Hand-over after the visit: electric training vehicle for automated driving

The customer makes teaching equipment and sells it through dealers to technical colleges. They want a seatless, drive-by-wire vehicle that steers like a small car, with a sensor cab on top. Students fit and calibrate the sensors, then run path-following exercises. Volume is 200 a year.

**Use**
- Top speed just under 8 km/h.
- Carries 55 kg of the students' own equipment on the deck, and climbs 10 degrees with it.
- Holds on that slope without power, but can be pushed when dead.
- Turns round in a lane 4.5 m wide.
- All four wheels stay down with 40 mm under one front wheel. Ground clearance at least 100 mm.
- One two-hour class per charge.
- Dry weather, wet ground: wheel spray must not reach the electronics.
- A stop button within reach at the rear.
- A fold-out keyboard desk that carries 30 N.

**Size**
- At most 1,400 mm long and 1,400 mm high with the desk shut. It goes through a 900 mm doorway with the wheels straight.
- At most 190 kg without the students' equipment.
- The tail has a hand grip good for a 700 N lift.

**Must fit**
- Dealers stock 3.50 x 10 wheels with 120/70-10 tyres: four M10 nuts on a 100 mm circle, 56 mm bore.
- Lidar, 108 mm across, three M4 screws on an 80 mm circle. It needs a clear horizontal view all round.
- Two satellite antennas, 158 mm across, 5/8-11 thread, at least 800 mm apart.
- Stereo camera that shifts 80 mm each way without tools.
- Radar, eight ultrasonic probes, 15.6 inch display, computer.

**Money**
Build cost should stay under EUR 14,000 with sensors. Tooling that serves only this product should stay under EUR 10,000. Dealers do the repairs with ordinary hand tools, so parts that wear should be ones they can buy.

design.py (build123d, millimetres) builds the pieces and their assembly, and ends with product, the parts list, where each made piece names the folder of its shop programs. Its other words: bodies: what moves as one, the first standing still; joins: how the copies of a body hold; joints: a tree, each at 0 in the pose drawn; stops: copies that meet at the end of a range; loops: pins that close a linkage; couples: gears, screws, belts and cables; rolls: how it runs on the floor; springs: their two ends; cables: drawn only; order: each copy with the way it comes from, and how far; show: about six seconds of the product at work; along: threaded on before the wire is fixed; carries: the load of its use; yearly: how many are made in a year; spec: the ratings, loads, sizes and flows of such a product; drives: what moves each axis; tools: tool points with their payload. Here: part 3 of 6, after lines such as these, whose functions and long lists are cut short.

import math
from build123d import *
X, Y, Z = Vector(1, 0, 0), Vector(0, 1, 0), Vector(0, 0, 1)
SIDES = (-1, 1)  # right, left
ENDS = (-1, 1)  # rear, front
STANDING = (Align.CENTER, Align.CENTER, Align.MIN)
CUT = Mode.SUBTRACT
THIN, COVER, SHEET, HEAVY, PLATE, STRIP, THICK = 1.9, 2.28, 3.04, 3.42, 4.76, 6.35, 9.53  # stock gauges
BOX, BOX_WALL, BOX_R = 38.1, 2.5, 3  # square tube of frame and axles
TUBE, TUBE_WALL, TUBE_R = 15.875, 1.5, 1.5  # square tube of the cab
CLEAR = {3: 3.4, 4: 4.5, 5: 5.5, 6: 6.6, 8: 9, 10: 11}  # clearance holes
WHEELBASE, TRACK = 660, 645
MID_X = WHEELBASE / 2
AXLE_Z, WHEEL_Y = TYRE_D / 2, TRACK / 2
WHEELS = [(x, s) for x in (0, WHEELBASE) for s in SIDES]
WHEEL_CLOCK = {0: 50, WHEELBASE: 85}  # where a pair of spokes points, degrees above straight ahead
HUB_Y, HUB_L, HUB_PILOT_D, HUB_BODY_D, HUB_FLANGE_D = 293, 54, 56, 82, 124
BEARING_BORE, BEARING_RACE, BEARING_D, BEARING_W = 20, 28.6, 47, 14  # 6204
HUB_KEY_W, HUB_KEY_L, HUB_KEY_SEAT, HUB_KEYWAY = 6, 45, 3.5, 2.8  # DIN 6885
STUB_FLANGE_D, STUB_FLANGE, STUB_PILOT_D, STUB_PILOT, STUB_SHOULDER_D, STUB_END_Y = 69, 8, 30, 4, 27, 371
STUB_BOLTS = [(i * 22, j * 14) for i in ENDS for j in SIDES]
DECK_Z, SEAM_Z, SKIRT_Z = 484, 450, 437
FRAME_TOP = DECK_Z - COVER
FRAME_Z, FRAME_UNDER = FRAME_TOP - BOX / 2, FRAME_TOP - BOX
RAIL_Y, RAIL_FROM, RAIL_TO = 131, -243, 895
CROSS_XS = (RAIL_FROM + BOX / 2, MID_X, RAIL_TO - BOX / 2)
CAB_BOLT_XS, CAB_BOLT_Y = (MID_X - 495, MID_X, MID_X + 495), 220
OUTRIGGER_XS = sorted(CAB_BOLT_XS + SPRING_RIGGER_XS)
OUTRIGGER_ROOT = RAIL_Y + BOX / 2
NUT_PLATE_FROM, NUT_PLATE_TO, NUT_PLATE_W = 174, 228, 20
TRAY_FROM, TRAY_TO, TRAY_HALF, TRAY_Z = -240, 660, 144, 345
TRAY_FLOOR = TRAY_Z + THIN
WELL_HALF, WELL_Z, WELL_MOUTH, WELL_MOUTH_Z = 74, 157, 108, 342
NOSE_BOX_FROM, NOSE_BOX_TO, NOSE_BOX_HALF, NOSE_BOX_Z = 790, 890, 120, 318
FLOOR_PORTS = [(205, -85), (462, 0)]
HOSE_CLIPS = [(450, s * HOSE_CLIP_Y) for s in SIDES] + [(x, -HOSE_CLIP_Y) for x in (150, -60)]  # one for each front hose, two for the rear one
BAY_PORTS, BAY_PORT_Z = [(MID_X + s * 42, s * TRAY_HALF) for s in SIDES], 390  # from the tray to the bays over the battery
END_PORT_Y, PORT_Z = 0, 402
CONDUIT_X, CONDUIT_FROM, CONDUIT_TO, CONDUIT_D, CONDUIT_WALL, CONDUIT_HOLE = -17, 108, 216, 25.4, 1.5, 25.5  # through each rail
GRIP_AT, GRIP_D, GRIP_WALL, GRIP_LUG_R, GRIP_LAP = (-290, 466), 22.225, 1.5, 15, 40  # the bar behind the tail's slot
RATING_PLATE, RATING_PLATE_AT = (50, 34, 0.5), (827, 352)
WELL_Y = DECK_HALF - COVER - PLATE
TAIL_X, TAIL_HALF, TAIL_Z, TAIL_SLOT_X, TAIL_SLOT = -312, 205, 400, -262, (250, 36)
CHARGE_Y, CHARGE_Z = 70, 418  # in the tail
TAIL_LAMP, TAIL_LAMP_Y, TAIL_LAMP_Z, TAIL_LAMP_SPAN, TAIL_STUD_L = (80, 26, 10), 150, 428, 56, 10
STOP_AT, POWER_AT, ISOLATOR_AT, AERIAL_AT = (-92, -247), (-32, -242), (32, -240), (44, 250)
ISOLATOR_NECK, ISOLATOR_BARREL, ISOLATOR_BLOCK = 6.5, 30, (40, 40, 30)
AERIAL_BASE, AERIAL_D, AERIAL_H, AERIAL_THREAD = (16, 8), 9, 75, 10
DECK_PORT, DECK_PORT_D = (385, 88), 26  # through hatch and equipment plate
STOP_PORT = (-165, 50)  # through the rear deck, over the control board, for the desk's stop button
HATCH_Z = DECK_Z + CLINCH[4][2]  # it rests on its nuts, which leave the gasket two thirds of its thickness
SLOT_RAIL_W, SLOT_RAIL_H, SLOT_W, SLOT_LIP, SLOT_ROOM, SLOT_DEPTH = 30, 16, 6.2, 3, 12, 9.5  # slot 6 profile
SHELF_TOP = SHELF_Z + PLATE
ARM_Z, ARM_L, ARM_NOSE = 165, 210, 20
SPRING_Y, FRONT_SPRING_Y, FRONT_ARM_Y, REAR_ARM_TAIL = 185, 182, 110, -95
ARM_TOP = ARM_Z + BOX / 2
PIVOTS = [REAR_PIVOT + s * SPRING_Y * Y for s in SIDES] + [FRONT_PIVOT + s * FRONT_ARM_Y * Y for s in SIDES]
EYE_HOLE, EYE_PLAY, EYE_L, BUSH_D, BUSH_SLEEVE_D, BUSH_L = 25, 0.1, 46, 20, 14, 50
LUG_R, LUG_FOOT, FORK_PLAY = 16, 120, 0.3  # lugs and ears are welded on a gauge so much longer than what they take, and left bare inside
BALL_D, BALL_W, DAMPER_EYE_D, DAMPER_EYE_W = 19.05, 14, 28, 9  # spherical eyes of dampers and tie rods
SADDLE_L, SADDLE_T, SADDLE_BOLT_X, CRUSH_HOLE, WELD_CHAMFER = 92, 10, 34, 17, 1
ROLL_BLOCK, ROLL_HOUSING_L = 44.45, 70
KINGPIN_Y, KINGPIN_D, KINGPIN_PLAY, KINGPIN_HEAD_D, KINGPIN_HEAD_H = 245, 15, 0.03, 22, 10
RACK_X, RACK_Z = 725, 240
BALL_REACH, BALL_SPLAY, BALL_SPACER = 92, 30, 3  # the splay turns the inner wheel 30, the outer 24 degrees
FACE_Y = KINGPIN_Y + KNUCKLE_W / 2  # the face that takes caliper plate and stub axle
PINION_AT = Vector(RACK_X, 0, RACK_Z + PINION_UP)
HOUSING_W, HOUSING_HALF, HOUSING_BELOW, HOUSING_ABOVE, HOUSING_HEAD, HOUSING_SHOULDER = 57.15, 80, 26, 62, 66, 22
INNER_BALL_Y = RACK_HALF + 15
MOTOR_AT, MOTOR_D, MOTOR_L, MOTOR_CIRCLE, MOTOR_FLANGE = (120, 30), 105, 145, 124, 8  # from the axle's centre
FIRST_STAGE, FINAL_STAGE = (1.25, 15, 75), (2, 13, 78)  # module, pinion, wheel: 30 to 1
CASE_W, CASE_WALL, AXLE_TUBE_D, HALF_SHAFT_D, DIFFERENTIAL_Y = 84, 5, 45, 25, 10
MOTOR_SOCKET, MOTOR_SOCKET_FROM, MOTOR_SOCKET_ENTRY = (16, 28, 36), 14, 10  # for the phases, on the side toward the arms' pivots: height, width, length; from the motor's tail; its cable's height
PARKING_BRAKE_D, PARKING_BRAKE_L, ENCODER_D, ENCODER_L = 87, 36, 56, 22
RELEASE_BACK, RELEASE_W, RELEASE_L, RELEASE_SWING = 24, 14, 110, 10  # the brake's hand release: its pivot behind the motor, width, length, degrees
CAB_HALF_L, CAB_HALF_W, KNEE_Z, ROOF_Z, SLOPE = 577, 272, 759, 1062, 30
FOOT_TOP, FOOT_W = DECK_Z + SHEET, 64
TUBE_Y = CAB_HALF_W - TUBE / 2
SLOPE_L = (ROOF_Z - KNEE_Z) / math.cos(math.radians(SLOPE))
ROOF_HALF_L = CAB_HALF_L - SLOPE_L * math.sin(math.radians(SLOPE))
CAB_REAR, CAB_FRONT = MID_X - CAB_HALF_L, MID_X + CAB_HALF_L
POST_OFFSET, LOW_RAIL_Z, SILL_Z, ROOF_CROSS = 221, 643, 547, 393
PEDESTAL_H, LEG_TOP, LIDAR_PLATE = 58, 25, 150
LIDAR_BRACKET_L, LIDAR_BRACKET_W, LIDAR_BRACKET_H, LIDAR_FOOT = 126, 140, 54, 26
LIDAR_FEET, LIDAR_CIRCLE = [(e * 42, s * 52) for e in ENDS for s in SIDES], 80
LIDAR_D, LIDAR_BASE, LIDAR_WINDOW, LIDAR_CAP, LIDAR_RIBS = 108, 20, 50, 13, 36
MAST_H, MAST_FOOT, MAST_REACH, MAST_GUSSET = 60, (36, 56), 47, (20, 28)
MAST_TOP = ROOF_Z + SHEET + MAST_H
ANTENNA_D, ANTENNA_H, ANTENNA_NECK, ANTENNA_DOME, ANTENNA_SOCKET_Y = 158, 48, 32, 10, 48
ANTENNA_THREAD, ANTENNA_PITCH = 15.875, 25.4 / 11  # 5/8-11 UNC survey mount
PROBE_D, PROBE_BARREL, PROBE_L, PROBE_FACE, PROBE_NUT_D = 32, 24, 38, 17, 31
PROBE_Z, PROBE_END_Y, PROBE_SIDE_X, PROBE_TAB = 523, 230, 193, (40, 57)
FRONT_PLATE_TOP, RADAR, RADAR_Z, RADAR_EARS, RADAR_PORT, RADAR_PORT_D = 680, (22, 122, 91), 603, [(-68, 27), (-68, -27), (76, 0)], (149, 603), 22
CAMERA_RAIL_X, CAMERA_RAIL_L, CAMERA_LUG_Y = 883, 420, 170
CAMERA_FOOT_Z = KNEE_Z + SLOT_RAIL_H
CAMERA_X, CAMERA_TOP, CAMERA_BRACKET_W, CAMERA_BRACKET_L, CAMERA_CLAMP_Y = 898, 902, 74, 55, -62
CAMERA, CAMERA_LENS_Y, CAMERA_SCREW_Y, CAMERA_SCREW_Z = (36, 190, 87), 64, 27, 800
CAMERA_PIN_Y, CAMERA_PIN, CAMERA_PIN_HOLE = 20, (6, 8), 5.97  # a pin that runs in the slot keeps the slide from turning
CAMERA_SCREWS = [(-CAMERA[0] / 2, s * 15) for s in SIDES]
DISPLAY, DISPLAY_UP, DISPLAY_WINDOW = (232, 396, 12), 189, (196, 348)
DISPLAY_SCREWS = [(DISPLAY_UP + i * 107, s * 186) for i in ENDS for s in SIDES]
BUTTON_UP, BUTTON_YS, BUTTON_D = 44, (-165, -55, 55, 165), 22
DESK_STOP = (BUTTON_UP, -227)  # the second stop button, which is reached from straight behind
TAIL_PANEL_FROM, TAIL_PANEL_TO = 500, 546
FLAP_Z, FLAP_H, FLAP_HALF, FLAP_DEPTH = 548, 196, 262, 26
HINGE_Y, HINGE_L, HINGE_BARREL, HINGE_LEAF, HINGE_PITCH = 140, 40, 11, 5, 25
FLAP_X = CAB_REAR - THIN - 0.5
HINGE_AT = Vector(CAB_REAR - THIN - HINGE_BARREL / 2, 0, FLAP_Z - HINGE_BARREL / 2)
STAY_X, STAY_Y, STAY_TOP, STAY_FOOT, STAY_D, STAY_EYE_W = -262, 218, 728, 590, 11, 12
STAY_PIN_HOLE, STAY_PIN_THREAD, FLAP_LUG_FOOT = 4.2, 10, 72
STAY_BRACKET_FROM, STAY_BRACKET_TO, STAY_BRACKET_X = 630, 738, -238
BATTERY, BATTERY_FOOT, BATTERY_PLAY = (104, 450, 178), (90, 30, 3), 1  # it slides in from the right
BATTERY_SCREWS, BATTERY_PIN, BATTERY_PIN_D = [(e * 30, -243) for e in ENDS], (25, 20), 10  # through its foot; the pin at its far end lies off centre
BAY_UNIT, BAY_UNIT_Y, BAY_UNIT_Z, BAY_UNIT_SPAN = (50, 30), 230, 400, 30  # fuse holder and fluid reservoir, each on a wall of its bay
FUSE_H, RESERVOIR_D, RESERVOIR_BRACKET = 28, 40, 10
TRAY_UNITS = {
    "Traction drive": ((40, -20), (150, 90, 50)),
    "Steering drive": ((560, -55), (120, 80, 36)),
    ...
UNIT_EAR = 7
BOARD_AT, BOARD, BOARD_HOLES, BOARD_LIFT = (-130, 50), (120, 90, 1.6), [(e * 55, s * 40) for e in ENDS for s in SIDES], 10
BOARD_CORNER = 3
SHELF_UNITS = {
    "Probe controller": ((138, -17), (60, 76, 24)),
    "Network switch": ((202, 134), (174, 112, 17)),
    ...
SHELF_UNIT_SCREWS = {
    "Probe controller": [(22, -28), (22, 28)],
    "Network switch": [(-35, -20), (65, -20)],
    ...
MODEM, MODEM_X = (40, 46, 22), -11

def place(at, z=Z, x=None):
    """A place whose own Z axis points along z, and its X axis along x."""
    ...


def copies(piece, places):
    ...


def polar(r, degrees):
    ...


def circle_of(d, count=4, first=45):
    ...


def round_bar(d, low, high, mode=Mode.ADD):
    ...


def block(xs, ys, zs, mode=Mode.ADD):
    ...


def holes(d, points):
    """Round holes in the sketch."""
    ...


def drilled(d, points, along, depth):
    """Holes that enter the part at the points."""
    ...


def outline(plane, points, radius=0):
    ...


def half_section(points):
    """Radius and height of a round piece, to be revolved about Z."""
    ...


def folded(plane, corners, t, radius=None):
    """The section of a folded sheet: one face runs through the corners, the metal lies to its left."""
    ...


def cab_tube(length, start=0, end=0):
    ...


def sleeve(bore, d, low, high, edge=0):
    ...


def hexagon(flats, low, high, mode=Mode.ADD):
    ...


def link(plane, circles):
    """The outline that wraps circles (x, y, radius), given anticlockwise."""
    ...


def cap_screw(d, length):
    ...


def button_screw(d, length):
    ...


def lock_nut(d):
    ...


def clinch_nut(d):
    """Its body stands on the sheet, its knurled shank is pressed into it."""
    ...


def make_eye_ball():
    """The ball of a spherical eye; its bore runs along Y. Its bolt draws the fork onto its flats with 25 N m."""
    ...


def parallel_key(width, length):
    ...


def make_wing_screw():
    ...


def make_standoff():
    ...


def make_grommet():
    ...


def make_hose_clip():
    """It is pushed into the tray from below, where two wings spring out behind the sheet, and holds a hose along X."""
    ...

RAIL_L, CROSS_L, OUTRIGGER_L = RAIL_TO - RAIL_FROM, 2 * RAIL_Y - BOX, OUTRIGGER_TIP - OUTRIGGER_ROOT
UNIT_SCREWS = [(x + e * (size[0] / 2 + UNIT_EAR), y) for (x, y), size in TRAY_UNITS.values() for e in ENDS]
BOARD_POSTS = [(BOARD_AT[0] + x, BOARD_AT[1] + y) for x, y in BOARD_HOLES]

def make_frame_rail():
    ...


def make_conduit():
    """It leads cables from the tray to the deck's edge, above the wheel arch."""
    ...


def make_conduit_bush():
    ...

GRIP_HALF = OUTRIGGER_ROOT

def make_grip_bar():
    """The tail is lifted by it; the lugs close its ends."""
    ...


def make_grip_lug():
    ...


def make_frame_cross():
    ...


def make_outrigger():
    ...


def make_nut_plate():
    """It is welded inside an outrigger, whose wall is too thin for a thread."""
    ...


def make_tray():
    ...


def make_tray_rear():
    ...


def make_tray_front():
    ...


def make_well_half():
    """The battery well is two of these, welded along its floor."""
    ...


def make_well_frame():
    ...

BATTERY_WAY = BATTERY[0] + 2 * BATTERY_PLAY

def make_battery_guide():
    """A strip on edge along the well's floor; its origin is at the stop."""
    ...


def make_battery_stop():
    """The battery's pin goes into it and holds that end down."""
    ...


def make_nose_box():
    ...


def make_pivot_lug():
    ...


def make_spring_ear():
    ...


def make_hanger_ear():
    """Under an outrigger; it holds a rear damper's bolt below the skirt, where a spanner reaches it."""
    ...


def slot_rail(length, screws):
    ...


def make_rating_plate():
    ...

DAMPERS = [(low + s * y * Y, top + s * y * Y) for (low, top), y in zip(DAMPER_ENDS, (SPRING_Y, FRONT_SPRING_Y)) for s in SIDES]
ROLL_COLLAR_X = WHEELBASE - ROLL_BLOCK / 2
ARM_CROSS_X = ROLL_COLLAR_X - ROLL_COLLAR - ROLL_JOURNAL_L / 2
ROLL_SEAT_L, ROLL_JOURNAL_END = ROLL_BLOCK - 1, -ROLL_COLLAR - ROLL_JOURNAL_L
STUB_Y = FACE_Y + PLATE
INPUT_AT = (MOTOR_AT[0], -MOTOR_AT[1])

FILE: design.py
FIRST_R, FINAL_R = [(m * small / 2, m * large / 2) for m, small, large in (FIRST_STAGE, FINAL_STAGE)]
INPUT_SPAN = math.hypot(*INPUT_AT)
LAYSHAFT_AT = polar(sum(FINAL_R), math.degrees(math.atan2(INPUT_AT[1], INPUT_AT[0]) + math.acos((sum(FINAL_R) ** 2 + INPUT_SPAN**2 - sum(FIRST_R) ** 2) / (2 * sum(FINAL_R) * INPUT_SPAN))))
MOTOR_BOLTS = circle_of(MOTOR_CIRCLE)
FIRST_ZS, FINAL_ZS, CARRIER_ZS = (26, 42), (45, 69), (-32, 70)
SHAFT_BEARING_ZS, CARRIER_BEARING_ZS, AXLE_BEARING_Z = (12, 70), (-46, 70), 236
MOTOR_KEY_Z = 13


def make_transaxle_case():
    rooms = [(0, 0, FINAL_R[1] + 5), (*INPUT_AT, 26), (*LAYSHAFT_AT, FIRST_R[1] + 4)]
    with BuildPart() as case:
        extrude(link(Plane.XY, [(x, y, r + CASE_WALL) for x, y, r in rooms]), amount=CASE_W + CASE_WALL)
        fillet(case.edges().group_by(Axis.Z)[-1], 4)
        round_bar(98, -52, 0)  # bell round the differential
        round_bar(AXLE_TUBE_D, -FACE_Y, FACE_Y)
        with BuildSketch():
            with Locations(INPUT_AT):
                RectangleRounded(MOTOR_D, MOTOR_D, 9)
        extrude(amount=12)
        for s in SIDES:
            round_bar(64, *sorted((s * (AXLE_BEARING_Z - 6), s * FACE_Y)))
            round_bar(STUB_PILOT_D, *sorted((s * FACE_Y, s * STUB_Y)))
            block((-SADDLE_L / 2, SADDLE_L / 2), (AXLE_Z - ARM_TOP, AXLE_Z - ARM_TOP - SADDLE_T), (s * SPRING_Y - BOX / 2, s * SPRING_Y + BOX / 2))
            drilled(CLEAR[10], [(e * SADDLE_BOLT_X, AXLE_Z - ARM_TOP, s * SPRING_Y) for e in ENDS], -Y, SADDLE_T)
            drilled(8, [(x, y, s * FACE_Y) for x, y in STUB_BOLTS], -s * Z, 14)
            round_bar(52, *sorted((s * AXLE_BEARING_Z, s * (AXLE_BEARING_Z + 15))), CUT)
            round_bar(37, *sorted((s * (FACE_Y - 10), s * (FACE_Y - 3))), CUT)
        extrude(link(Plane.XY.offset(FIRST_ZS[0] - 3), rooms), amount=FINAL_ZS[1] - FIRST_ZS[0] + 4, mode=CUT)
        round_bar(86, CARRIER_ZS[0], FIRST_ZS[0], CUT)
        round_bar(62, CARRIER_BEARING_ZS[0], CASE_W, CUT)
        round_bar(36, 10 - AXLE_BEARING_Z, AXLE_BEARING_Z - 10, CUT)
        round_bar(HALF_SHAFT_D + 2, -STUB_Y, STUB_Y, CUT)
        with Locations(INPUT_AT, LAYSHAFT_AT):
            round_bar(42, SHAFT_BEARING_ZS[0], SHAFT_BEARING_ZS[1] + 11, CUT)
        with Locations(INPUT_AT):
            round_bar(22, 0, SHAFT_BEARING_ZS[0], CUT)
            round_bar(70, 0, 3, CUT)  # seat of the motor's spigot
        drilled(6, [(INPUT_AT[0] + x, INPUT_AT[1] + y) for x, y in MOTOR_BOLTS], Z, 12)
        with Locations(place((0, -FINAL_R[1] - 8, 50), -Y)):
            round_bar(12, 0, 9)  # breather
    return case.part


def make_input_shaft():
    with BuildPart() as shaft:
        round_bar(20, 3, SHAFT_BEARING_ZS[1] + 11)
        add(sleeve(2 * FIRST_R[0] - 0.4, 21, FIRST_ZS[0] - 0.9, FIRST_ZS[1] + 1), mode=CUT)  # pinion, at its pitch circle
        round_bar(26, SHAFT_BEARING_ZS[1] - 4, SHAFT_BEARING_ZS[1] - 0.1)
        round_bar(26, SHAFT_BEARING_ZS[0] + 11.1, FIRST_ZS[0] - 0.9)
        round_bar(12, 3, 23, CUT)  # socket for the motor's shaft
        block((0, 7.8), (-2, 2), (3, 23), CUT)
    return shaft.part


def make_layshaft():
    with BuildPart() as shaft:
        round_bar(20, SHAFT_BEARING_ZS[0] + 0.1, SHAFT_BEARING_ZS[1] + 10.9)
        round_bar(2 * FIRST_R[1] - 0.4, *FIRST_ZS)  # wheel and pinion, at their pitch circles
        round_bar(2 * FINAL_R[0] - 0.4, SHAFT_BEARING_ZS[0] + 11.1, SHAFT_BEARING_ZS[1] - 0.1)
    return shaft.part


def make_differential():
    """The carrier with its final wheel, cross pin and two bevel planets."""
    with BuildPart() as carrier:
        round_bar(80, CARRIER_ZS[0] + 0.1, CARRIER_ZS[1] - 0.1)
        round_bar(2 * FINAL_R[1] - 0.4, *FINAL_ZS)
        round_bar(35, CARRIER_BEARING_ZS[0], CASE_W)
        round_bar(68, DIFFERENTIAL_Y - 27, DIFFERENTIAL_Y + 27, CUT)
        round_bar(HALF_SHAFT_D + 0.1, CARRIER_BEARING_ZS[0], CASE_W, CUT)
        with Locations(place((0, 0, DIFFERENTIAL_Y), X)):
            round_bar(12, -36, 36)
        with Locations(*[place((e * 18, 0, DIFFERENTIAL_Y), e * X) for e in ENDS]):
            Cone(11.5, 19.5, 12, align=STANDING)
    return carrier.part


def half_shaft(side):
    """Z points outward from the middle of the vehicle."""
    start = side * DIFFERENTIAL_Y
    with BuildPart() as shaft:
        revolve(half_section([(0, start + 12), (17.5, start + 12), (29.5, start + 20), (29.5, start + 26.9), (0, start + 26.9)]), Axis.Z)  # bevel side gear
        round_bar(HALF_SHAFT_D, start + 20, HUB_Y)
        round_bar(BEARING_BORE - 0.02, HUB_Y, HUB_Y + HUB_L - 1)
        round_bar(16, HUB_Y + HUB_L - 1, STUB_END_Y + 2)
        with Locations(place((BEARING_BORE / 2 - HUB_KEY_SEAT, 0, HUB_Y + HUB_L / 2), X, Z)):
            add(parallel_key(HUB_KEY_W, HUB_KEY_L), mode=CUT)
    return shaft.part


def ball_bearing(bore, d, width):
    with BuildPart() as bearing:
        add(sleeve(bore + 0.06, d, 0, width))
        for z in (0, width - 0.6):
            add(sleeve(bore + 7, d - 7, z, z + 0.6), mode=CUT)
    return bearing.part


# The drive motor's parts: its flange lies on z = 0, its body toward -Z.
def make_motor_stator():
    (high, width, length), start = MOTOR_SOCKET, MOTOR_SOCKET_FROM - MOTOR_L
    with BuildPart() as stator:
        with BuildSketch():
            RectangleRounded(MOTOR_D, MOTOR_D, 9)
            holes(CLEAR[6], MOTOR_BOLTS)
        extrude(amount=-MOTOR_FLANGE)
        round_bar(MOTOR_D, -MOTOR_L, -MOTOR_FLANGE)
        round_bar(69.95, 0, 2.8)
        for low in (-MOTOR_L + 14, -34):
            round_bar(MOTOR_D - 10, low, low + 16, CUT)  # rooms of the end windings
        round_bar(56, -MOTOR_L + 14, -18, CUT)
        round_bar(17.06, -MOTOR_L, 3, CUT)
        block((MOTOR_D / 2 - 3, MOTOR_D / 2 + high), (-width / 2, width / 2), (start, start + length))  # socket for the phases
    return stator.part


def make_motor_rotor():
    tail = -MOTOR_L - PARKING_BRAKE_L
    with BuildPart() as rotor:
        round_bar(17, tail - 12, 2.5)
        round_bar(55, -MOTOR_L + 30, -34)  # magnets
        round_bar(24, -MOTOR_L + 14.1, -18.1)
        round_bar(11.98, 2.5, 22)
        with Locations(place((3.5, 0, MOTOR_KEY_Z), X, Z)):
            add(parallel_key(4, 16), mode=CUT)
        round_bar(62, -MOTOR_L - 12, -MOTOR_L - 6.1)  # friction disc of the parking brake
        round_bar(40, tail - 12, tail - 10)  # encoder disc
    return rotor.part


def make_parking_brake():
    r = PARKING_BRAKE_D / 2
    with BuildPart() as brake:
        round_bar(PARKING_BRAKE_D, -PARKING_BRAKE_L, 0)
        chamfer(brake.edges().sort_by(Axis.Z)[0], 1.5)
        with Locations(place((0, 0, -RELEASE_BACK), X)):
            round_bar(8, -r - 7, r + 7)  # pivots of the hand release
        round_bar(66, -12.1, -6, CUT)
        round_bar(20, -PARKING_BRAKE_L, 0, CUT)
        block((-6, 6), (-r - 8, -r + 2), (-14, -2))  # socket for the coil
        block((-22, -10), (-r - 5, -r + 7), (RELEASE_W / 2 - RELEASE_BACK + 0.3, -6))  # switch, which the hand release holds closed while it is home; its plunger is left out
    return brake.part


def make_release_lever():
    """A bow over the brake, with its origin between its pivots; pulled outward it latches and frees the wheels."""
    inner, t = PARKING_BRAKE_D / 2 + 3, 3
    with BuildPart() as lever:
        add(sleeve(2 * inner, 2 * (inner + t), -RELEASE_W / 2, RELEASE_W / 2))
        split(bisect_by=Plane.XZ)
        with Locations(*[place((e * inner, 0, 0), e * X) for e in ENDS]):
            round_bar(RELEASE_W + 2, -2.8, t)
            round_bar(8.1, -2.8, t, CUT)
        with Locations(place((0, 0, 0), -Y)):
            round_bar(8, inner + 1, RELEASE_L - 20)
            round_bar(16, RELEASE_L - 20, RELEASE_L)
        fillet(lever.edges().filter_by(GeomType.CIRCLE).sort_by(Axis.Y)[0], 5)
    return lever.part


def make_motor_encoder():
    with BuildPart() as encoder:
        round_bar(ENCODER_D, -ENCODER_L, 0)
        fillet(encoder.edges().sort_by(Axis.Z)[0], 3)
        round_bar(ENCODER_D - 8, 5 - ENCODER_L, 0, CUT)
        block((-6, 6), (-ENCODER_D / 2 - 8, -ENCODER_D / 2 + 2), (-17, -3))  # socket
    return encoder.part


# ================================================================ electrics under the deck
def make_battery():
    """Plug, handle and foot are at its right end; its left end leads in and carries the pin."""
    length, width, high = BATTERY
    end = -width / 2
    with BuildPart() as battery:
        Box(*BATTERY, align=STANDING)
        chamfer(battery.edges().filter_by(Axis.Z).group_by(Axis.Y)[-1], 6)
        chamfer(battery.edges().filter_by(Axis.Y), 3)
        block((-BATTERY_FOOT[0] / 2, BATTERY_FOOT[0] / 2), (end - BATTERY_FOOT[1], end), (0, BATTERY_FOOT[2]))
        drilled(CLEAR[5] + 0.5, BATTERY_SCREWS, Z, BATTERY_FOOT[2])
        block((-25, 25), (end - 22, end), (high - 45, high - 12))  # two-pole plug
        block((-35, 35), (end - 30, end), (high / 2 - 8, high / 2 + 8))  # handle
        block((-27, 27), (end - 24, end), (high / 2 - 8, high / 2 + 8), CUT)
        with Locations(place((BATTERY_PIN[0], -end, BATTERY_PIN[1]), Y)):
            round_bar(BATTERY_PIN_D, 0, 7)
            with Locations((0, 0, 7)):
                Cone(BATTERY_PIN_D / 2, 2, 6, align=STANDING)
    return battery.part


# The units in the bays: z = 0 is the wall, X runs along it toward the tray, Y is up.
BAY_UNIT_SCREWS = circle_of(BAY_UNIT_SPAN, 2, 0)


def make_main_fuse():
    with BuildPart() as holder:
        with BuildSketch():
            RectangleRounded(*BAY_UNIT, 3)
        extrude(amount=FUSE_H)
        chamfer(holder.edges().group_by(Axis.Z)[-1], 1)
        drilled(4, BAY_UNIT_SCREWS, Z, 8)
    return holder.part


def make_reservoir():
    with BuildPart() as reservoir:
        Box(*BAY_UNIT, RESERVOIR_BRACKET, align=STANDING)
        with Locations(place((0, 0, RESERVOIR_BRACKET + RESERVOIR_D / 2 - 1), Y)):
            round_bar(RESERVOIR_D, -22, 20)
            round_bar(RESERVOIR_D - 8, 20, 28)  # cap
        drilled(4, BAY_UNIT_SCREWS, Z, 8)
    return reservoir.part


def tray_unit(name, fins=0):
    """A cased unit with an ear at each end."""
    length, width, high = TRAY_UNITS[name][1]
    with BuildPart() as unit:
        with BuildSketch():
            RectangleRounded(length + 4 * UNIT_EAR, min(width, 40) - 4, 3)
            holes(CLEAR[4], circle_of(length + 2 * UNIT_EAR, 2, 0))
        extrude(amount=3)
        with BuildSketch():
            RectangleRounded(length, width, 3)
        extrude(amount=high)
        if fins:
            with Locations((0, 0, high)), GridLocations(0, width / (fins + 1), 1, fins):
                Box(length, 4, 12, mode=CUT)
    return unit.part


def make_brake_actuator():
    length, width, high = TRAY_UNITS["Brake actuator"][1]
    with BuildPart() as actuator:
        add(tray_unit("Brake actuator"))
        block((-length / 2, 10), (-width / 2, width / 2), (high - 26, high), CUT)
    return actuator.part


def make_control_board():
    with BuildPart() as board:
        with BuildSketch():
            RectangleRounded(*BOARD[:2], BOARD_CORNER)
            holes(3.2, BOARD_HOLES)
        extrude(amount=BOARD[2])
    return board.part


def panel_fitting(head, barrel, rear):
    """A switch or socket for a round hole: head (d, height) on z = 0, threaded barrel (d, length), and the body behind it."""
    with BuildPart() as fitting:
        round_bar(head[0], 0, head[1])
        chamfer(fitting.edges().sort_by(Axis.Z)[-1], 0.8)
        round_bar(barrel[0], -barrel[1], 0)
        round_bar(rear[0], -barrel[1] - rear[1], -barrel[1])
    return fitting.part


STOP_TRAVEL, STOP_COLLAR, STOP_HEAD_H = 4, 14, 11  # pressed home, its head still stands 6 over the deck panel


def make_stop_body():
    with BuildPart() as body:
        add(panel_fitting((20, STOP_COLLAR), (16, 10), (15, 20)))
        round_bar(12.2, -8 - STOP_TRAVEL, STOP_COLLAR - 3, CUT)
        round_bar(10.2, 0, STOP_COLLAR, CUT)
    return body.part


def make_stop_head():
    with BuildPart() as head:
        round_bar(30, STOP_COLLAR + STOP_TRAVEL, STOP_COLLAR + STOP_TRAVEL + STOP_HEAD_H)
        fillet(head.edges().sort_by(Axis.Z)[-1], 4)
        round_bar(10, 0, STOP_COLLAR + STOP_TRAVEL)
        round_bar(12, -8, STOP_COLLAR - 3)
    return head.part


def make_isolator():
    with BuildPart() as isolator:
        round_bar(30, 0, 6)
        chamfer(isolator.edges().sort_by(Axis.Z)[-1], 0.8)
        round_bar(22, -ISOLATOR_BARREL, 0)
        round_bar(24, 6, 18)
        block((-15, 15), (-4, 4), (8, 23))
    return isolator.part


def make_isolator_block():
    """The contacts; they go on from below."""
    with BuildPart() as contacts:
        with BuildSketch(Plane.XY.offset(-ISOLATOR_NECK)):
            RectangleRounded(*ISOLATOR_BLOCK[:2], 4)
        extrude(amount=-ISOLATOR_BLOCK[2])
        round_bar(22, -ISOLATOR_BARREL, -ISOLATOR_NECK, CUT)
    return contacts.part


def make_aerial():
    with BuildPart() as aerial:
        round_bar(AERIAL_D, 0, AERIAL_H)
        fillet(aerial.edges().sort_by(Axis.Z)[-1], 3)
        add(panel_fitting(AERIAL_BASE, (AERIAL_THREAD, 10), (7, 6)))
    return aerial.part


# ================================================================ cab
KNEE_MITRE, ROOF_MITRE = SLOPE / 2, (90 - SLOPE) / 2
KNEE_CUT, ROOF_CUT = (TUBE / 2 * math.tan(math.radians(a)) for a in (KNEE_MITRE, ROOF_MITRE))
CORNER_X = CAB_HALF_L - TUBE / 2
CAB_TUBES = {  # length on the centre line, and the mitre at each end
    "Corner post": (KNEE_Z - KNEE_CUT - FOOT_TOP, 0, KNEE_MITRE),
    "Sloped post": (SLOPE_L - KNEE_CUT - ROOF_CUT, -KNEE_MITRE, ROOF_MITRE),
    "Roof rail": (2 * (ROOF_HALF_L - ROOF_CUT), -ROOF_MITRE, ROOF_MITRE),
    "Side post": (ROOF_Z - TUBE - FOOT_TOP, 0, 0),
    "Low rail": (CORNER_X - POST_OFFSET - TUBE, 0, 0),
    "Cross tube": (2 * TUBE_Y - TUBE, 0, 0),
    "Roof spine": (ROOF_CROSS - TUBE, 0, 0),
    "Pedestal post": (PEDESTAL_H, 0, 0),
    "Pedestal leg": (PEDESTAL_H * math.sqrt(2), -45, -45),
    "Mast": (MAST_H, 0, 0),
}
SLOPE_UP = Z.rotate(Axis.Y, SLOPE)
DISPLAY_PLANE = Plane((CAB_REAR, 0, KNEE_Z), x_dir=SLOPE_UP, z_dir=SLOPE_UP.cross(Y))  # X up the slope, Z out to the rear
HINGE_SCREW_YS = [s * HINGE_Y + e * HINGE_PITCH / 2 for s in SIDES for e in ENDS]


def make_corner_post():
    return cab_tube(*CAB_TUBES["Corner post"])


def make_sloped_post():
    return cab_tube(*CAB_TUBES["Sloped post"])


def make_roof_rail():
    return cab_tube(*CAB_TUBES["Roof rail"])


def make_side_post():
    return cab_tube(*CAB_TUBES["Side post"])


def make_low_rail():
    return cab_tube(*CAB_TUBES["Low rail"])


def make_cross_tube():
    return cab_tube(*CAB_TUBES["Cross tube"])


def make_roof_spine():
    return cab_tube(*CAB_TUBES["Roof spine"])


def make_pedestal_post():
    return cab_tube(*CAB_TUBES["Pedestal post"])


def make_pedestal_leg():
    return cab_tube(*CAB_TUBES["Pedestal leg"])


def make_mast():
    return cab_tube(*CAB_TUBES["Mast"])


def foot_strip(side, d, windows):
    middle = side * (CAB_HALF_W - FOOT_W / 2)
    with BuildPart() as foot:
        with BuildSketch():
            Rectangle(2 * CAB_HALF_L, FOOT_W)
            holes(CLEAR[6], [(x - MID_X, side * CAB_BOLT_Y - middle) for x in CAB_BOLT_XS])
            holes(d, [(x - MID_X, y - middle) for x, y in windows])
        extrude(amount=SHEET)
    return foot.part

def make_right_foot():
    return foot_strip(-1, 36, [STOP_AT, POWER_AT, ISOLATOR_AT])


def make_left_foot():
    return foot_strip(1, 24, [AERIAL_AT])


def make_probe_tab():
    with BuildPart() as tab:
        with BuildSketch(Plane.XZ) as blank:
            Rectangle(*PROBE_TAB, align=(Align.CENTER, Align.MIN))
            fillet(blank.vertices().group_by(Axis.Y)[-1], 10)
            holes(PROBE_BARREL + 0.3, [(0, PROBE_Z - FOOT_TOP)])
        extrude(amount=THIN / 2, both=True)
    return tab.part


def make_front_plate():
    with BuildPart() as plate:
        with BuildSketch(Plane.YZ) as blank:
            with Locations((0, DECK_Z + 1)):
                Rectangle(2 * CAB_HALF_W, FRONT_PLATE_TOP - DECK_Z - 1, align=(Align.CENTER, Align.MIN))
            fillet(blank.vertices().group_by(Axis.Y)[-1], 10)
            holes(PROBE_BARREL + 0.3, [(s * PROBE_END_Y, PROBE_Z) for s in SIDES])
            holes(CLEAR[5], [(y, RADAR_Z + z) for y, z in RADAR_EARS])
            holes(RADAR_PORT_D, [RADAR_PORT])
        extrude(amount=THIN)
    return plate.part


def make_tail_panel():
    with BuildPart() as panel:
        with BuildSketch(Plane.YZ):
            with Locations((0, (TAIL_PANEL_FROM + TAIL_PANEL_TO) / 2)):
                RectangleRounded(2 * CAB_HALF_W - 8, TAIL_PANEL_TO - TAIL_PANEL_FROM, 2)
            holes(PROBE_BARREL + 0.3, [(s * PROBE_END_Y, PROBE_Z) for s in SIDES])
            holes(CLEAR[4], [(y, HINGE_AT.Z - HINGE_PITCH / 2) for y in HINGE_SCREW_YS])
        extrude(amount=-THIN)
    return panel.part


def make_display_panel():
    with BuildPart() as panel:
        with BuildSketch():
            with Locations((SLOPE_L / 2, 0)):
                RectangleRounded(SLOPE_L - 4, 2 * CAB_HALF_W - 8, 2)
            with Locations((DISPLAY_UP, 0)):
                RectangleRounded(*DISPLAY_WINDOW, 3, mode=CUT)
            holes(CLEAR[4], DISPLAY_SCREWS)
            holes(BUTTON_D + 0.3, [(BUTTON_UP, y) for y in BUTTON_YS])
            holes(16.2, [DESK_STOP])
        extrude(amount=THIN)
    return panel.part


def make_desk_flap():
    """A shallow tray that folds down as a desk; its origin is the middle of its lower rim."""
    corner = 2 * THIN + 1
    with BuildPart() as flap:
        extrude(folded(Plane.XZ, [(0, FLAP_H), (-FLAP_DEPTH, FLAP_H), (-FLAP_DEPTH, 0), (0, 0)], THIN), amount=FLAP_HALF - corner, both=True)
        extrude(folded(Plane.XY.offset(corner), [(0, FLAP_HALF), (-FLAP_DEPTH, FLAP_HALF), (-FLAP_DEPTH, -FLAP_HALF), (0, -FLAP_HALF)], THIN), amount=FLAP_H - 2 * corner)
        drilled(CLEAR[4], [(HINGE_AT.X - HINGE_PITCH / 2 - FLAP_X, y, 0) for y in HINGE_SCREW_YS], Z, THIN)
    return flap.part


def make_flap_lug():
    """A rib that spreads the stay's pull along the flap."""
    floor, half = FLAP_X - FLAP_DEPTH + THIN - STAY_X, FLAP_LUG_FOOT / 2
    with BuildPart() as lug:
        with BuildSketch(Plane.XZ):
            Circle(8)
            Polygon((floor, -half), (floor + 3, -half), polar(8, -25), polar(8, 25), (floor + 3, half), (floor, half), align=None)
            holes(STAY_PIN_HOLE, [(0, 0)])
        extrude(amount=PLATE / 2, both=True)
    return lug.part


def make_stay_bracket():
    """An angle whose rear leg carries the stay; the same either way up."""
    high, leg = STAY_BRACKET_TO - STAY_BRACKET_FROM, STAY_BRACKET_X - STAY_X
    with BuildPart() as bracket:
        extrude(folded(Plane.XY, [(0, CAB_HALF_W - TUBE - STAY_Y), (0, 0), (-leg - 7, 0)], SHEET), amount=high / 2, both=True)
        drilled(STAY_PIN_HOLE, [(-leg, 0, e * (STAY_TOP - STAY_BRACKET_FROM - high / 2)) for e in ENDS], -Y, SHEET)
        drilled(CLEAR[4], [(0, 22, e * 30) for e in ENDS], X, SHEET)
    return bracket.part


STAY_L = STAY_TOP - STAY_FOOT
STAY_OPEN = math.hypot(STAY_X - HINGE_AT.X + STAY_FOOT - HINGE_AT.Z, STAY_TOP - HINGE_AT.Z - (STAY_X - HINGE_AT.X))
STAY_TUBE_L, STAY_PLAY = 100, 0.1


def stay_eye(z):
    with Locations(place((0, 0, z), Y)):
        round_bar(STAY_D, -STAY_EYE_W / 2, STAY_EYE_W / 2)
        round_bar(6.1, -STAY_EYE_W / 2, STAY_EYE_W / 2, CUT)


def make_stay_tube():
    """Z runs from its upper eye toward the rod."""
    with BuildPart() as tube:
        round_bar(4.6, 4, 9)
        round_bar(STAY_D, 9, STAY_TUBE_L)
        round_bar(8.1, 12, STAY_TUBE_L - 6, CUT)
        round_bar(5.1, 12, STAY_TUBE_L, CUT)
        stay_eye(0)
    return tube.part


def make_stay_rod():
    piston = STAY_TUBE_L - 6 - (STAY_OPEN - STAY_L)
    with BuildPart() as rod:
        round_bar(8, piston - 10, piston)
        round_bar(5, piston, STAY_L - 8)
        round_bar(4.6, STAY_L - 8, STAY_L - 4)
        stay_eye(STAY_L)
    return rod.part


def make_stay_pin():
    shoulder = STAY_EYE_W + 2 * STAY_PLAY
    with BuildPart() as pin:
        round_bar(4, -STAY_PIN_THREAD, 0)
        round_bar(6, 0, shoulder)
        round_bar(9, shoulder, shoulder + 4)
        hexagon(3, shoulder + 1, shoulder + 4, CUT)
    return pin.part


def hinge_leaf(knuckles, pin):
    """A leaf toward +X whose back lies below the pin; the pin runs along Y."""
    back = -HINGE_BARREL / 2
    with BuildPart() as leaf:
        block((HINGE_BARREL / 2 + 0.3, HINGE_L / 2), (-HINGE_L / 2, HINGE_L / 2), (back, back + HINGE_LEAF))
        for ys in knuckles:
            block((0, HINGE_BARREL), ys, (back, back + HINGE_LEAF))
            with Locations(place((0, 0, 0), Y)):
                round_bar(HINGE_BARREL, *ys)
        with Locations(place((0, 0, 0), Y)):
            round_bar(5 if pin else 5.04, -HINGE_L / 2, HINGE_L / 2, Mode.ADD if pin else CUT)
        with Locations(*[(HINGE_PITCH / 2, e * HINGE_PITCH / 2, back + HINGE_LEAF) for e in ENDS]):
            CounterSinkHole(2.15, 4.48, counter_sink_angle=90)
    return leaf.part


def make_lidar_plate():
    with BuildPart() as plate:
        with BuildSketch():
            RectangleRounded(LIDAR_PLATE - 12, LIDAR_PLATE + 6, 3)
            holes(CLEAR[4], LIDAR_FEET)
        extrude(amount=SHEET)
    return plate.part


def make_lidar_bracket():
    half, foot = LIDAR_BRACKET_W / 2, LIDAR_BRACKET_W / 2 - LIDAR_FOOT
    with BuildPart() as bracket:
        extrude(folded(Plane.YZ, [(foot, 0), (half, 0), (half, LIDAR_BRACKET_H), (-half, LIDAR_BRACKET_H), (-half, 0), (-foot, 0)], SHEET), amount=LIDAR_BRACKET_L / 2, both=True)
        drilled(CLEAR[4], LIDAR_FEET, Z, SHEET)
        drilled(CLEAR[4], [(x, y, LIDAR_BRACKET_H) for x, y in circle_of(LIDAR_CIRCLE, 3, 0)], -Z, SHEET)
    return bracket.part


def make_mast_foot():
    with BuildPart() as foot:
        with BuildSketch():
            RectangleRounded(*MAST_FOOT, 5)
            holes(6, [(0, 0)])  # vent
        extrude(amount=SHEET)
    return foot.part


def make_mast_head():
    with BuildPart() as head:
        with BuildSketch():
            add(link(Plane.XY, [(0, 0, 14), (MAST_REACH, 0, ANTENNA_NECK / 2 + 1)]))
            holes(ANTENNA_THREAD + 0.6, [(MAST_REACH, 0)])
        extrude(amount=SHEET)
    return head.part


def make_mast_gusset():
    with BuildPart() as gusset:
        extrude(outline(Plane.XZ, [(0, 0), (0, -MAST_GUSSET[1]), (3, -MAST_GUSSET[1]), (MAST_GUSSET[0], -3), (MAST_GUSSET[0], 0)]), amount=SHEET / 2, both=True)
    return gusset.part


def make_camera_lug():
    with BuildPart() as lug:
        with BuildSketch() as blank:
            with Locations((CAB_FRONT - TUBE - CAMERA_RAIL_X, 0)):
                Rectangle(20, 30, align=(Align.MAX, Align.CENTER))
            fillet(blank.vertices().group_by(Axis.X)[0], 6)
            holes(5, [(0, 0)])
        extrude(amount=-PLATE)
    return lug.part


def make_camera_rail():
    return slot_rail(CAMERA_RAIL_L, [s * CAMERA_LUG_Y for s in SIDES])


def make_camera_slide():
    """It lies on the rail; its origin is over the slot."""
    front, high, half = CAMERA_X - CAMERA_RAIL_X, CAMERA_SCREW_Z + 9 - CAMERA_FOOT_Z, CAMERA_BRACKET_W / 2
    with BuildPart() as slide:
        extrude(folded(Plane.XZ, [(-SLOT_RAIL_W / 2, 0), (front, 0), (front, high)], SHEET), amount=half, both=True)
        block((-SLOT_RAIL_W / 2, front - 2 * SHEET - 0.5), (CAMERA_CLAMP_Y - 14, -half), (0, SHEET))
        drilled(CLEAR[5], [(0, CAMERA_CLAMP_Y)], Z, SHEET)
        drilled(CAMERA_PIN_HOLE, [(0, CAMERA_PIN_Y)], Z, SHEET)
        drilled(CLEAR[4], [(front, s * CAMERA_SCREW_Y, CAMERA_SCREW_Z - CAMERA_FOOT_Z) for s in SIDES], -X, SHEET)
    return slide.part


def make_camera_bracket():
    """Its origin is the inside of its upper corner."""
    top = CAMERA_TOP - SHEET
    with BuildPart() as bracket:
        extrude(folded(Plane.XZ, [(SHEET, CAMERA_FOOT_Z + 6 - top), (SHEET, SHEET), (-CAMERA_BRACKET_L, SHEET)], SHEET), amount=CAMERA_BRACKET_W / 2, both=True)
        with BuildSketch(Plane.YZ):
            with Locations((0, -51)), GridLocations(32, 0, 2, 1):
                SlotOverall(74, 15, rotation=90)
        extrude(amount=SHEET, mode=CUT)
        drilled(CLEAR[4], [(0, s * CAMERA_SCREW_Y, CAMERA_SCREW_Z - top) for s in SIDES], X, SHEET)
        drilled(CLEAR[4], CAMERA_SCREWS, Z, SHEET)
    return bracket.part


# ================================================================ sensors, display and computer
def make_camera():
    """A stereo camera; its origin is the middle of its upper front edge."""
    depth, width, high = CAMERA
    with BuildPart() as camera:
        extrude(outline(Plane.XZ, [(0, 0), (-depth, 0), (10 - depth, -high), (0, -high)], 4), amount=width / 2, both=True)
        fillet([e for f in camera.faces().filter_by(Axis.Y) for e in f.edges()], 3)
        for s in SIDES:
            with BuildSketch(Plane.YZ):
                with Locations((s * CAMERA_LENS_Y, -34)):
                    Rectangle(36, 34)
            extrude(amount=-12, taper=35, mode=CUT)  # lens hood
            drilled(13, [(-12, s * CAMERA_LENS_Y, -34)], -X, 2)
        drilled(4, CAMERA_SCREWS, -Z, 8)
    return camera.part


def make_lidar_base():
    with BuildPart() as base:
        round_bar(LIDAR_D, 0, LIDAR_BASE)
        chamfer(base.edges().sort_by(Axis.Z)[0], 1)
        drilled(4, circle_of(LIDAR_CIRCLE, 3, 0), Z, 8)
        with Locations(place((4 - LIDAR_D / 2, 0, LIDAR_BASE / 2 + 1), -X)):
            round_bar(13, 0, 36)  # plug
            round_bar(17, 36, 54)
            round_bar(8, 54, 68)
    return base.part


def make_lidar_window():
    with BuildPart() as window:
        round_bar(LIDAR_D - 1, 0, LIDAR_WINDOW)
    return window.part


def make_lidar_cap():
    with BuildPart() as cap:
        round_bar(LIDAR_D, 0, LIDAR_CAP)
        chamfer(cap.edges().sort_by(Axis.Z)[-1], 2)
        with Locations((0, 0, 2)), PolarLocations(LIDAR_D / 2, LIDAR_RIBS):
            Box(7, 3.5, LIDAR_CAP, align=STANDING, mode=CUT)
    return cap.part


def make_antenna():
    r, neck = ANTENNA_D / 2, ANTENNA_NECK / 2
    with BuildPart() as antenna:
        with BuildSketch(Plane.XZ):
            with BuildLine():
                Polyline((r, ANTENNA_H - 1), (r, ANTENNA_H + 3), (0, ANTENNA_H + 3), (0, 0), (neck, 0), (neck, 2))
                ThreePointArc((neck, 2), (r * 0.58, ANTENNA_H * 0.6), (r, ANTENNA_H - 1))
            make_face()
        revolve(axis=Axis.Z)
        round_bar(ANTENNA_THREAD, 0, 18, CUT)
        with Locations((0, ANTENNA_SOCKET_Y)):
            round_bar(11, 12, ANTENNA_H - 8)  # TNC socket and plug
            round_bar(14, -2, 12)
            round_bar(7, -18, -2)
    return antenna.part


def make_radome():
    r = ANTENNA_D / 2 - 2
    with BuildPart() as radome:
        with BuildSketch(Plane.XZ):
            with BuildLine():
                Polyline((0, ANTENNA_DOME), (0, 0), (r, 0))
                TangentArc((0, ANTENNA_DOME), (r, 0), tangent=(1, 0))
            make_face()
        revolve(axis=Axis.Z)
    return radome.part


def make_antenna_bolt():
    with BuildPart() as bolt:
        hexagon(23.8, 0, 9.9)
        round_bar(ANTENNA_THREAD, -19, 0)
    return bolt.part


def make_radar():
    depth, width, high = RADAR
    with BuildPart() as radar:
        with BuildSketch(Plane.YZ):
            RectangleRounded(width, high, 6)
        extrude(amount=depth)
        chamfer(radar.edges().group_by(Axis.X)[-1], 3)
        with BuildSketch(Plane.YZ):
            with Locations(*RADAR_EARS):
                SlotOverall(24, 19)
            with Locations((width / 2, 0)):
                Rectangle(24, 22)  # plug
        extrude(amount=13)
        with Locations(*[place((0, e * (width / 2 - 4), s * (high / 2 - 4)), X) for e in ENDS for s in SIDES]):
            round_bar(9, 0, depth + 0.5)
        drilled(5, [(0, y, z) for y, z in RADAR_EARS], X, 12)
    return radar.part


def make_probe():
    with BuildPart() as probe:
        add(panel_fitting((PROBE_D, 2.5), (PROBE_BARREL, 16), (PROBE_BARREL - 1, PROBE_L - 16)))
        round_bar(PROBE_FACE, -6, 2.5, CUT)
    return probe.part


def make_transducer():
    with BuildPart() as transducer:
        round_bar(PROBE_FACE, -6, 2.5)
    return transducer.part


def make_probe_plug():
    with BuildPart() as plug:
        with BuildSketch(Plane.XY.offset(-PROBE_L)):
            with Locations((7, 0)):
                RectangleRounded(38, 19, 5)
        extrude(amount=-14)
    return plug.part


def make_display():
    """It lies behind the panel, its screen toward +Z."""
    high, width, deep = DISPLAY
    with BuildPart() as display:
        with BuildSketch():
            RectangleRounded(high, width, 6)
        extrude(amount=-deep)
        with BuildSketch(Plane.XY.offset(-deep)):
            RectangleRounded(high - 70, width - 150, 8)
        extrude(amount=-18)
        chamfer(display.edges().group_by(Axis.Z)[0], 6)
        Box(DISPLAY_WINDOW[0] - 2, DISPLAY_WINDOW[1] - 2, THIN - 0.4, align=STANDING)
        drilled(4, [(x - DISPLAY_UP, y) for x, y in DISPLAY_SCREWS], -Z, 8)
        drilled(4, [(e * 37.5, s * 37.5, -deep - 18) for e in ENDS for s in SIDES], Z, 6)  # VESA 75
    return display.part


def shelf_unit(name, edge=2):
    with BuildPart() as unit:
        Box(*SHELF_UNITS[name][1], align=STANDING)
        chamfer(unit.edges().filter_by(Axis.Z) + unit.edges().group_by(Axis.Z)[-1], edge)
        drilled(4, SHELF_UNIT_SCREWS[name], Z, 8)
    return unit.part


def make_network_switch():
    length, width, high = SHELF_UNITS["Network switch"][1]
    with BuildPart() as switch:
        add(shelf_unit("Network switch"))
        with Locations((0, 0, high)), GridLocations(0, 12, 1, 7):
            Box(length - 40, 4, 2, mode=CUT)  # ribs
    return switch.part


def make_navigation_unit():
    length, width, high = SHELF_UNITS["Navigation unit"][1]
    with BuildPart() as unit:
        add(shelf_unit("Navigation unit"))
        with Locations(*[(x, s * width / 2, 5) for x in (14 - length / 2, length / 2 - 24) for s in SIDES]):
            Box(20, 14, high, align=STANDING, mode=CUT)  # recesses over its feet
        with Locations(*[place((-length / 2, y, 28), -X) for y in (-18, 18)]):
            round_bar(9, 0, 46)  # antenna plugs
    return unit.part


def make_modem():
    with BuildPart() as modem:
        Box(*MODEM, align=STANDING)
        chamfer(modem.edges().filter_by(Axis.Z), 5)
        with Locations(place((-MODEM[0] / 2, 0, MODEM[2] / 2), -X)):
            round_bar(9, 0, 48)  # stub aerial
    return modem.part


def make_computer():
    length, width, high = SHELF_UNITS["Computer"][1]
    with BuildPart() as computer:
        add(shelf_unit("Computer", 1.5))
        for s in SIDES:
            block((8 - length / 2, length / 2 - 8), (s * (width / 2 - 4), s * width / 2), (12, 30), CUT)  # rows of sockets
            block((-length / 2, length / 2), (s * (width / 2 - 1.5), s * width / 2), (36, 39), CUT)
    return computer.part


# ================================================================ places
def out(x, s, y):
    """On a wheel's axis, Z outward, X along a pair of its spokes."""
    return place((x, s * y, AXLE_Z), s * Y, X.rotate(Axis.Y, -WHEEL_CLOCK[x]))


def spots(base, points, z=0, flip=False):
    """Places at points of the plane of base, z above it."""
    return [base * Pos(x, y, z) * Rot(180 * flip, 0, 0) for x, y in points]


def turned_round(s):
    """Nothing on the left; half a turn about the upright on the right."""
    return Rot(0, 0, 90 - 90 * s)


def turned_over(s):
    """Nothing on the left; half a turn about X on the right."""
    return Rot(90 - 90 * s, 0, 0)


FLOOR = Location()
REAR, FRONT = WHEELS[:2], WHEELS[2:]
DAMPER_WAYS = [(top - low).normalized() for low, top in DAMPERS]
DAMPER_PLACES = [place(low, way, Y.cross(way)) for (low, _), way in zip(DAMPERS, DAMPER_WAYS)]
DAMPER_EYES = [low for low, _ in DAMPERS] + [top for _, top in DAMPERS]
EAR_Y, LUG_Y = (BALL_W + FORK_PLAY + HEAVY) / 2, (BUSH_L + FORK_PLAY + PLATE) / 2
ROLL_PIN, ROLL_HOUSING = place((ROLL_COLLAR_X, 0, ARM_Z), X), place((ARM_CROSS_X, 0, ARM_Z), X)
ROLL_PIN_ENDS = spots(ROLL_PIN, [(0, 0)], ROLL_BLOCK) + spots(ROLL_PIN, [(0, 0)], ROLL_JOURNAL_END, flip=True)
KNUCKLES = [Pos(WHEELBASE, s * KINGPIN_Y, AXLE_Z) * turned_round(s) for s in SIDES]
BAYS = [place((MID_X + s * (WELL_HALF - SHEET), s * BAY_UNIT_Y, BAY_UNIT_Z), -s * X, -s * Y) for s in SIDES]
TRANSAXLE = place((0, 0, AXLE_Z), Y, X)
INPUT, LAYSHAFT = TRANSAXLE * Pos(*INPUT_AT), TRANSAXLE * Pos(*LAYSHAFT_AT)
KINGPINS = [Vector(WHEELBASE, s * KINGPIN_Y, 0) for s in SIDES]
INNER_BALLS = [Vector(RACK_X, s * INNER_BALL_Y, RACK_Z) for s in SIDES]
OUTER_BALLS = [Vector(WHEELBASE + BALL_REACH, s * (KINGPIN_Y + BALL_SPLAY), RACK_Z) for s in SIDES]
TIE_WAYS = [(outer - inner).normalized() for inner, outer in zip(INNER_BALLS, OUTER_BALLS)]
ROD_ENDS = [place(ball, way, Z.cross(way)) for ball, way in zip(OUTER_BALLS, TIE_WAYS)]
SERVO = place(PINION_AT - HOUSING_W / 2 * X, X, -Z)
STEERING_COVER = place(PINION_AT + HOUSING_W / 2 * X, X)
SADDLE_BOLTS = [(e * SADDLE_BOLT_X, s * SPRING_Y) for s in SIDES for e in ENDS]
GROMMETS = [
    *[Pos(*port, TRAY_Z) for port in FLOOR_PORTS],
    *[place((*port, BAY_PORT_Z), -s * Y) for port, s in zip(BAY_PORTS, SIDES)],
    *[place((x, END_PORT_Y, PORT_Z), X) for x in (TRAY_FROM, TRAY_TO - THIN)],
    Pos(*DECK_PORT, HATCH_Z + (COVER - THIN) / 2),
    Pos(*STOP_PORT, FRAME_TOP + (COVER - THIN) / 2),
]
TAIL_LAMPS = [place((TAIL_X, s * TAIL_LAMP_Y, TAIL_LAMP_Z), -X, Y) for s in SIDES]
CHARGE_SOCKET = place((TAIL_X, CHARGE_Y, CHARGE_Z), -X)
SLOT_FLOOR = SLOT_RAIL_H - SLOT_DEPTH
CAB_CORNERS = [(e, s) for e in ENDS for s in SIDES]
CROSS_TUBES = [(MID_X + e * CORNER_X, KNEE_Z - TUBE / 2) for e in ENDS] + [(MID_X - CORNER_X, SILL_Z)] + [(MID_X + k * ROOF_CROSS, ROOF_Z - TUBE / 2) for k in (-1, 0, 1)]
MASTS = [place((MID_X + e * ROOF_CROSS, 0, MAST_TOP), Z, e * X) for e in ENDS]
ANTENNAS = [Pos(MID_X + e * (ROOF_CROSS + MAST_REACH), 0, MAST_TOP + SHEET) for e in ENDS]
PROBES = [
    *[place((MID_X + e * (CAB_HALF_L + THIN), s * PROBE_END_Y, PROBE_Z), e * X, Z) for e, s in CAB_CORNERS],
    *[place((MID_X + e * PROBE_SIDE_X, s * CAB_HALF_W, PROBE_Z), s * Y) for e, s in CAB_CORNERS],
]
BUTTONS = spots(DISPLAY_PLANE.location, [(BUTTON_UP, y) for y in BUTTON_YS], THIN)
STOP_BUTTONS = [Pos(*STOP_AT, DECK_Z), *spots(DISPLAY_PLANE.location, [DESK_STOP], THIN)]
PANEL_LEAVES = [place(HINGE_AT + s * HINGE_Y * Y, -X, -Z) for s in SIDES]
FLAP_LEAVES = [place(HINGE_AT + s * HINGE_Y * Y, -Z, -X) for s in SIDES]
LEAF_SCREWS = [(HINGE_PITCH / 2, e * HINGE_PITCH / 2) for e in ENDS]
STAY_MID_Y = STAY_Y - SHEET - STAY_PLAY - STAY_EYE_W / 2
STAYS = [place((STAY_X, s * STAY_MID_Y, STAY_TOP), -Z) for s in SIDES]
CAMERA_AT = Pos(CAMERA_X, 0, CAMERA_TOP - SHEET)
RADAR_AT = Pos(CAB_FRONT + THIN, 0, RADAR_Z)
POST_TIES = [  # the post, its side and X, the height, and whether the cable runs before or behind it
    ("Corner post-1", -1, MID_X - CORNER_X, 624, 1), ("Corner post-2", 1, MID_X - CORNER_X, 624, 1), ("Corner post-4", 1, MID_X + CORNER_X, 710, -1),
    *[(post, 1, MID_X + e * POST_OFFSET, z + 10 * way, way) for post, e, way in (("Side post-2", -1, -1), ("Side post-2", -1, 1), ("Side post-4", 1, 1)) for z in (700, 950)],
]
ROOF_TIES = [  # the tube, a point on it, its direction, and the side where the cable runs
    *[(f"Cross tube-{5 + k}", (MID_X + k * ROOF_CROSS, 190), Y, X if k < 0 else -X) for k in (-1, 0, 1)],
    *[("Roof rail-2", (x, TUBE_Y), X, -Y) for x in (20, 220, 640)],
]


def on_tray(name):
    return Pos(*TRAY_UNITS[name][0], TRAY_FLOOR)


def on_shelf(name):
    return Pos(*SHELF_UNITS[name][0], SHELF_TOP)


if __name__ == "__main__":
    m4_nut, m10_nut, m16_nut, spring_ear, eye_ball = lock_nut(4), lock_nut(10), lock_nut(16), make_spring_ear(), make_eye_ball()
    hub_bearing = (BEARING_BORE, BEARING_RACE, BEARING_D, BEARING_W)
    assembly = Compound(children=[
        # ---- welded frame
        *copies(make_frame_rail(), [place((RAIL_FROM, s * RAIL_Y, FRAME_Z), X) for s in SIDES]),  # Frame rail
        *copies(make_frame_cross(), [place((x, -CROSS_L / 2, FRAME_Z), Y) for x in CROSS_XS]),  # Frame cross
        *copies(make_outrigger(), [place((x, s * OUTRIGGER_ROOT, FRAME_Z), s * Y, Z) for s in SIDES for x in OUTRIGGER_XS]),  # Outrigger
        *copies(make_nut_plate(), [Pos(x, s * NUT_PLATE_FROM, FRAME_TOP - BOX_WALL - STRIP) * turned_round(s) for s in SIDES for x in OUTRIGGER_XS]),  # Nut plate
        *copies(make_conduit(), [place((CONDUIT_X, s * CONDUIT_FROM, FRAME_Z), s * Y) for s in SIDES]),  # Conduit
        *copies(make_grip_lug(), [Pos(GRIP_AT[0], s * (GRIP_HALF + PLATE / 2), GRIP_AT[1]) for s in SIDES]),  # Grip lug
        place((GRIP_AT[0], 0, GRIP_AT[1]), Y) * make_grip_bar(),  # Grip bar-1
        Pos(0, 0, TRAY_Z) * make_tray(),  # Tray-1
        *copies(clinch_nut(4), spots(FLOOR, UNIT_SCREWS, TRAY_Z, flip=True)),  # Unit nut
        *copies(clinch_nut(3), spots(FLOOR, BOARD_POSTS, TRAY_Z, flip=True)),  # Standoff nut
        Pos(TRAY_FROM + THIN / 2, 0, TRAY_FLOOR) * make_tray_rear(),  # Tray rear-1
        Pos(TRAY_TO - THIN / 2, 0, TRAY_FLOOR) * make_tray_front(),  # Tray front-1
        *copies(make_well_half(), [place((MID_X, 0, WELL_Z), Z, -e * X) for e in ENDS]),  # Well half
        *copies(make_well_frame(), [Pos(MID_X, s * (WELL_Y + PLATE / 2), WELL_Z) for s in SIDES]),  # Well frame
        *copies(make_battery_guide(), [Pos(MID_X + e * (BATTERY_WAY + SHEET) / 2, BATTERY[1] / 2, WELL_Z + SHEET) for e in ENDS]),  # Battery guide
        Pos(MID_X, BATTERY[1] / 2, WELL_Z + SHEET) * make_battery_stop(),  # Battery stop-1
        *copies(clinch_nut(5), spots(Pos(MID_X, 0, WELL_Z), BATTERY_SCREWS, flip=True)),  # Battery nut
        Pos(NOSE_BOX_TO, 0, NOSE_BOX_Z) * make_nose_box(),  # Nose box-1
        place((RATING_PLATE_AT[0], -NOSE_BOX_HALF, RATING_PLATE_AT[1]), -Y) * make_rating_plate(),  # Rating plate-1
        *copies(make_pivot_lug(), [Pos(p + s * LUG_Y * Y) * Rot(0, 0, 180 * (p.X > MID_X)) for p in PIVOTS for s in SIDES]),  # Pivot lug
        *copies(make_hanger_ear(), [Pos(top + s * EAR_Y * Y) for _, top in DAMPERS[:2] for s in SIDES]),  # Hanger ear
        *copies(spring_ear, [place(top + s * EAR_Y * Y, Y, -X) for _, top in DAMPERS[2:] for s in SIDES]),  # Spring ear
        # ---- electrics in the tray, and the battery
        *copies(make_grommet(), GROMMETS),  # Grommet
        *copies(make_hose_clip(), spots(FLOOR, HOSE_CLIPS, TRAY_Z)),  # Hose clip
        *copies(make_conduit_bush(), [place((CONDUIT_X, s * y, FRAME_Z), s * way * Y) for s in SIDES for y, way in ((CONDUIT_FROM, -1), (CONDUIT_TO, 1))]),  # Conduit bush
        on_tray("Traction drive") * tray_unit("Traction drive", 7),  # Traction drive-1
        on_tray("Steering drive") * tray_unit("Steering drive", 6),  # Steering drive-1
        on_tray("Brake actuator") * make_brake_actuator(),  # Brake actuator-1
        on_tray("Converter 24 V") * tray_unit("Converter 24 V", 6),  # Converter 24 V-1
        on_tray("Converter 12 V") * tray_unit("Converter 12 V", 6),  # Converter 12 V-1
        on_tray("Bus block") * tray_unit("Bus block"),  # Bus block-1
        on_tray("Contactor") * tray_unit("Contactor"),  # Contactor-1
        on_tray("Radio receiver") * tray_unit("Radio receiver"),  # Radio receiver-1
        *copies(cap_screw(4, 8), spots(FLOOR, UNIT_SCREWS, TRAY_FLOOR + 3)),  # Unit screw
        *copies(make_standoff(), spots(FLOOR, BOARD_POSTS, TRAY_FLOOR)),  # Standoff
        Pos(*BOARD_AT, TRAY_FLOOR + BOARD_LIFT) * make_control_board(),  # Control board-1
        *copies(button_screw(3, 6), spots(FLOOR, BOARD_POSTS, TRAY_FLOOR + BOARD_LIFT + BOARD[2])),  # Board screw
        BAYS[0] * make_main_fuse(),  # Main fuse-1
        BAYS[1] * make_reservoir(),  # Fluid reservoir-1
        *copies(button_screw(4, 10), [spot for bay in BAYS for spot in spots(bay, BAY_UNIT_SCREWS, -SHEET, flip=True)]),  # Bay screw
        Pos(MID_X, 0, WELL_Z + SHEET) * make_battery(),  # Battery-1
        *copies(make_wing_screw(), spots(Pos(MID_X, 0, WELL_Z + SHEET), BATTERY_SCREWS, BATTERY_FOOT[2])),  # Battery screw
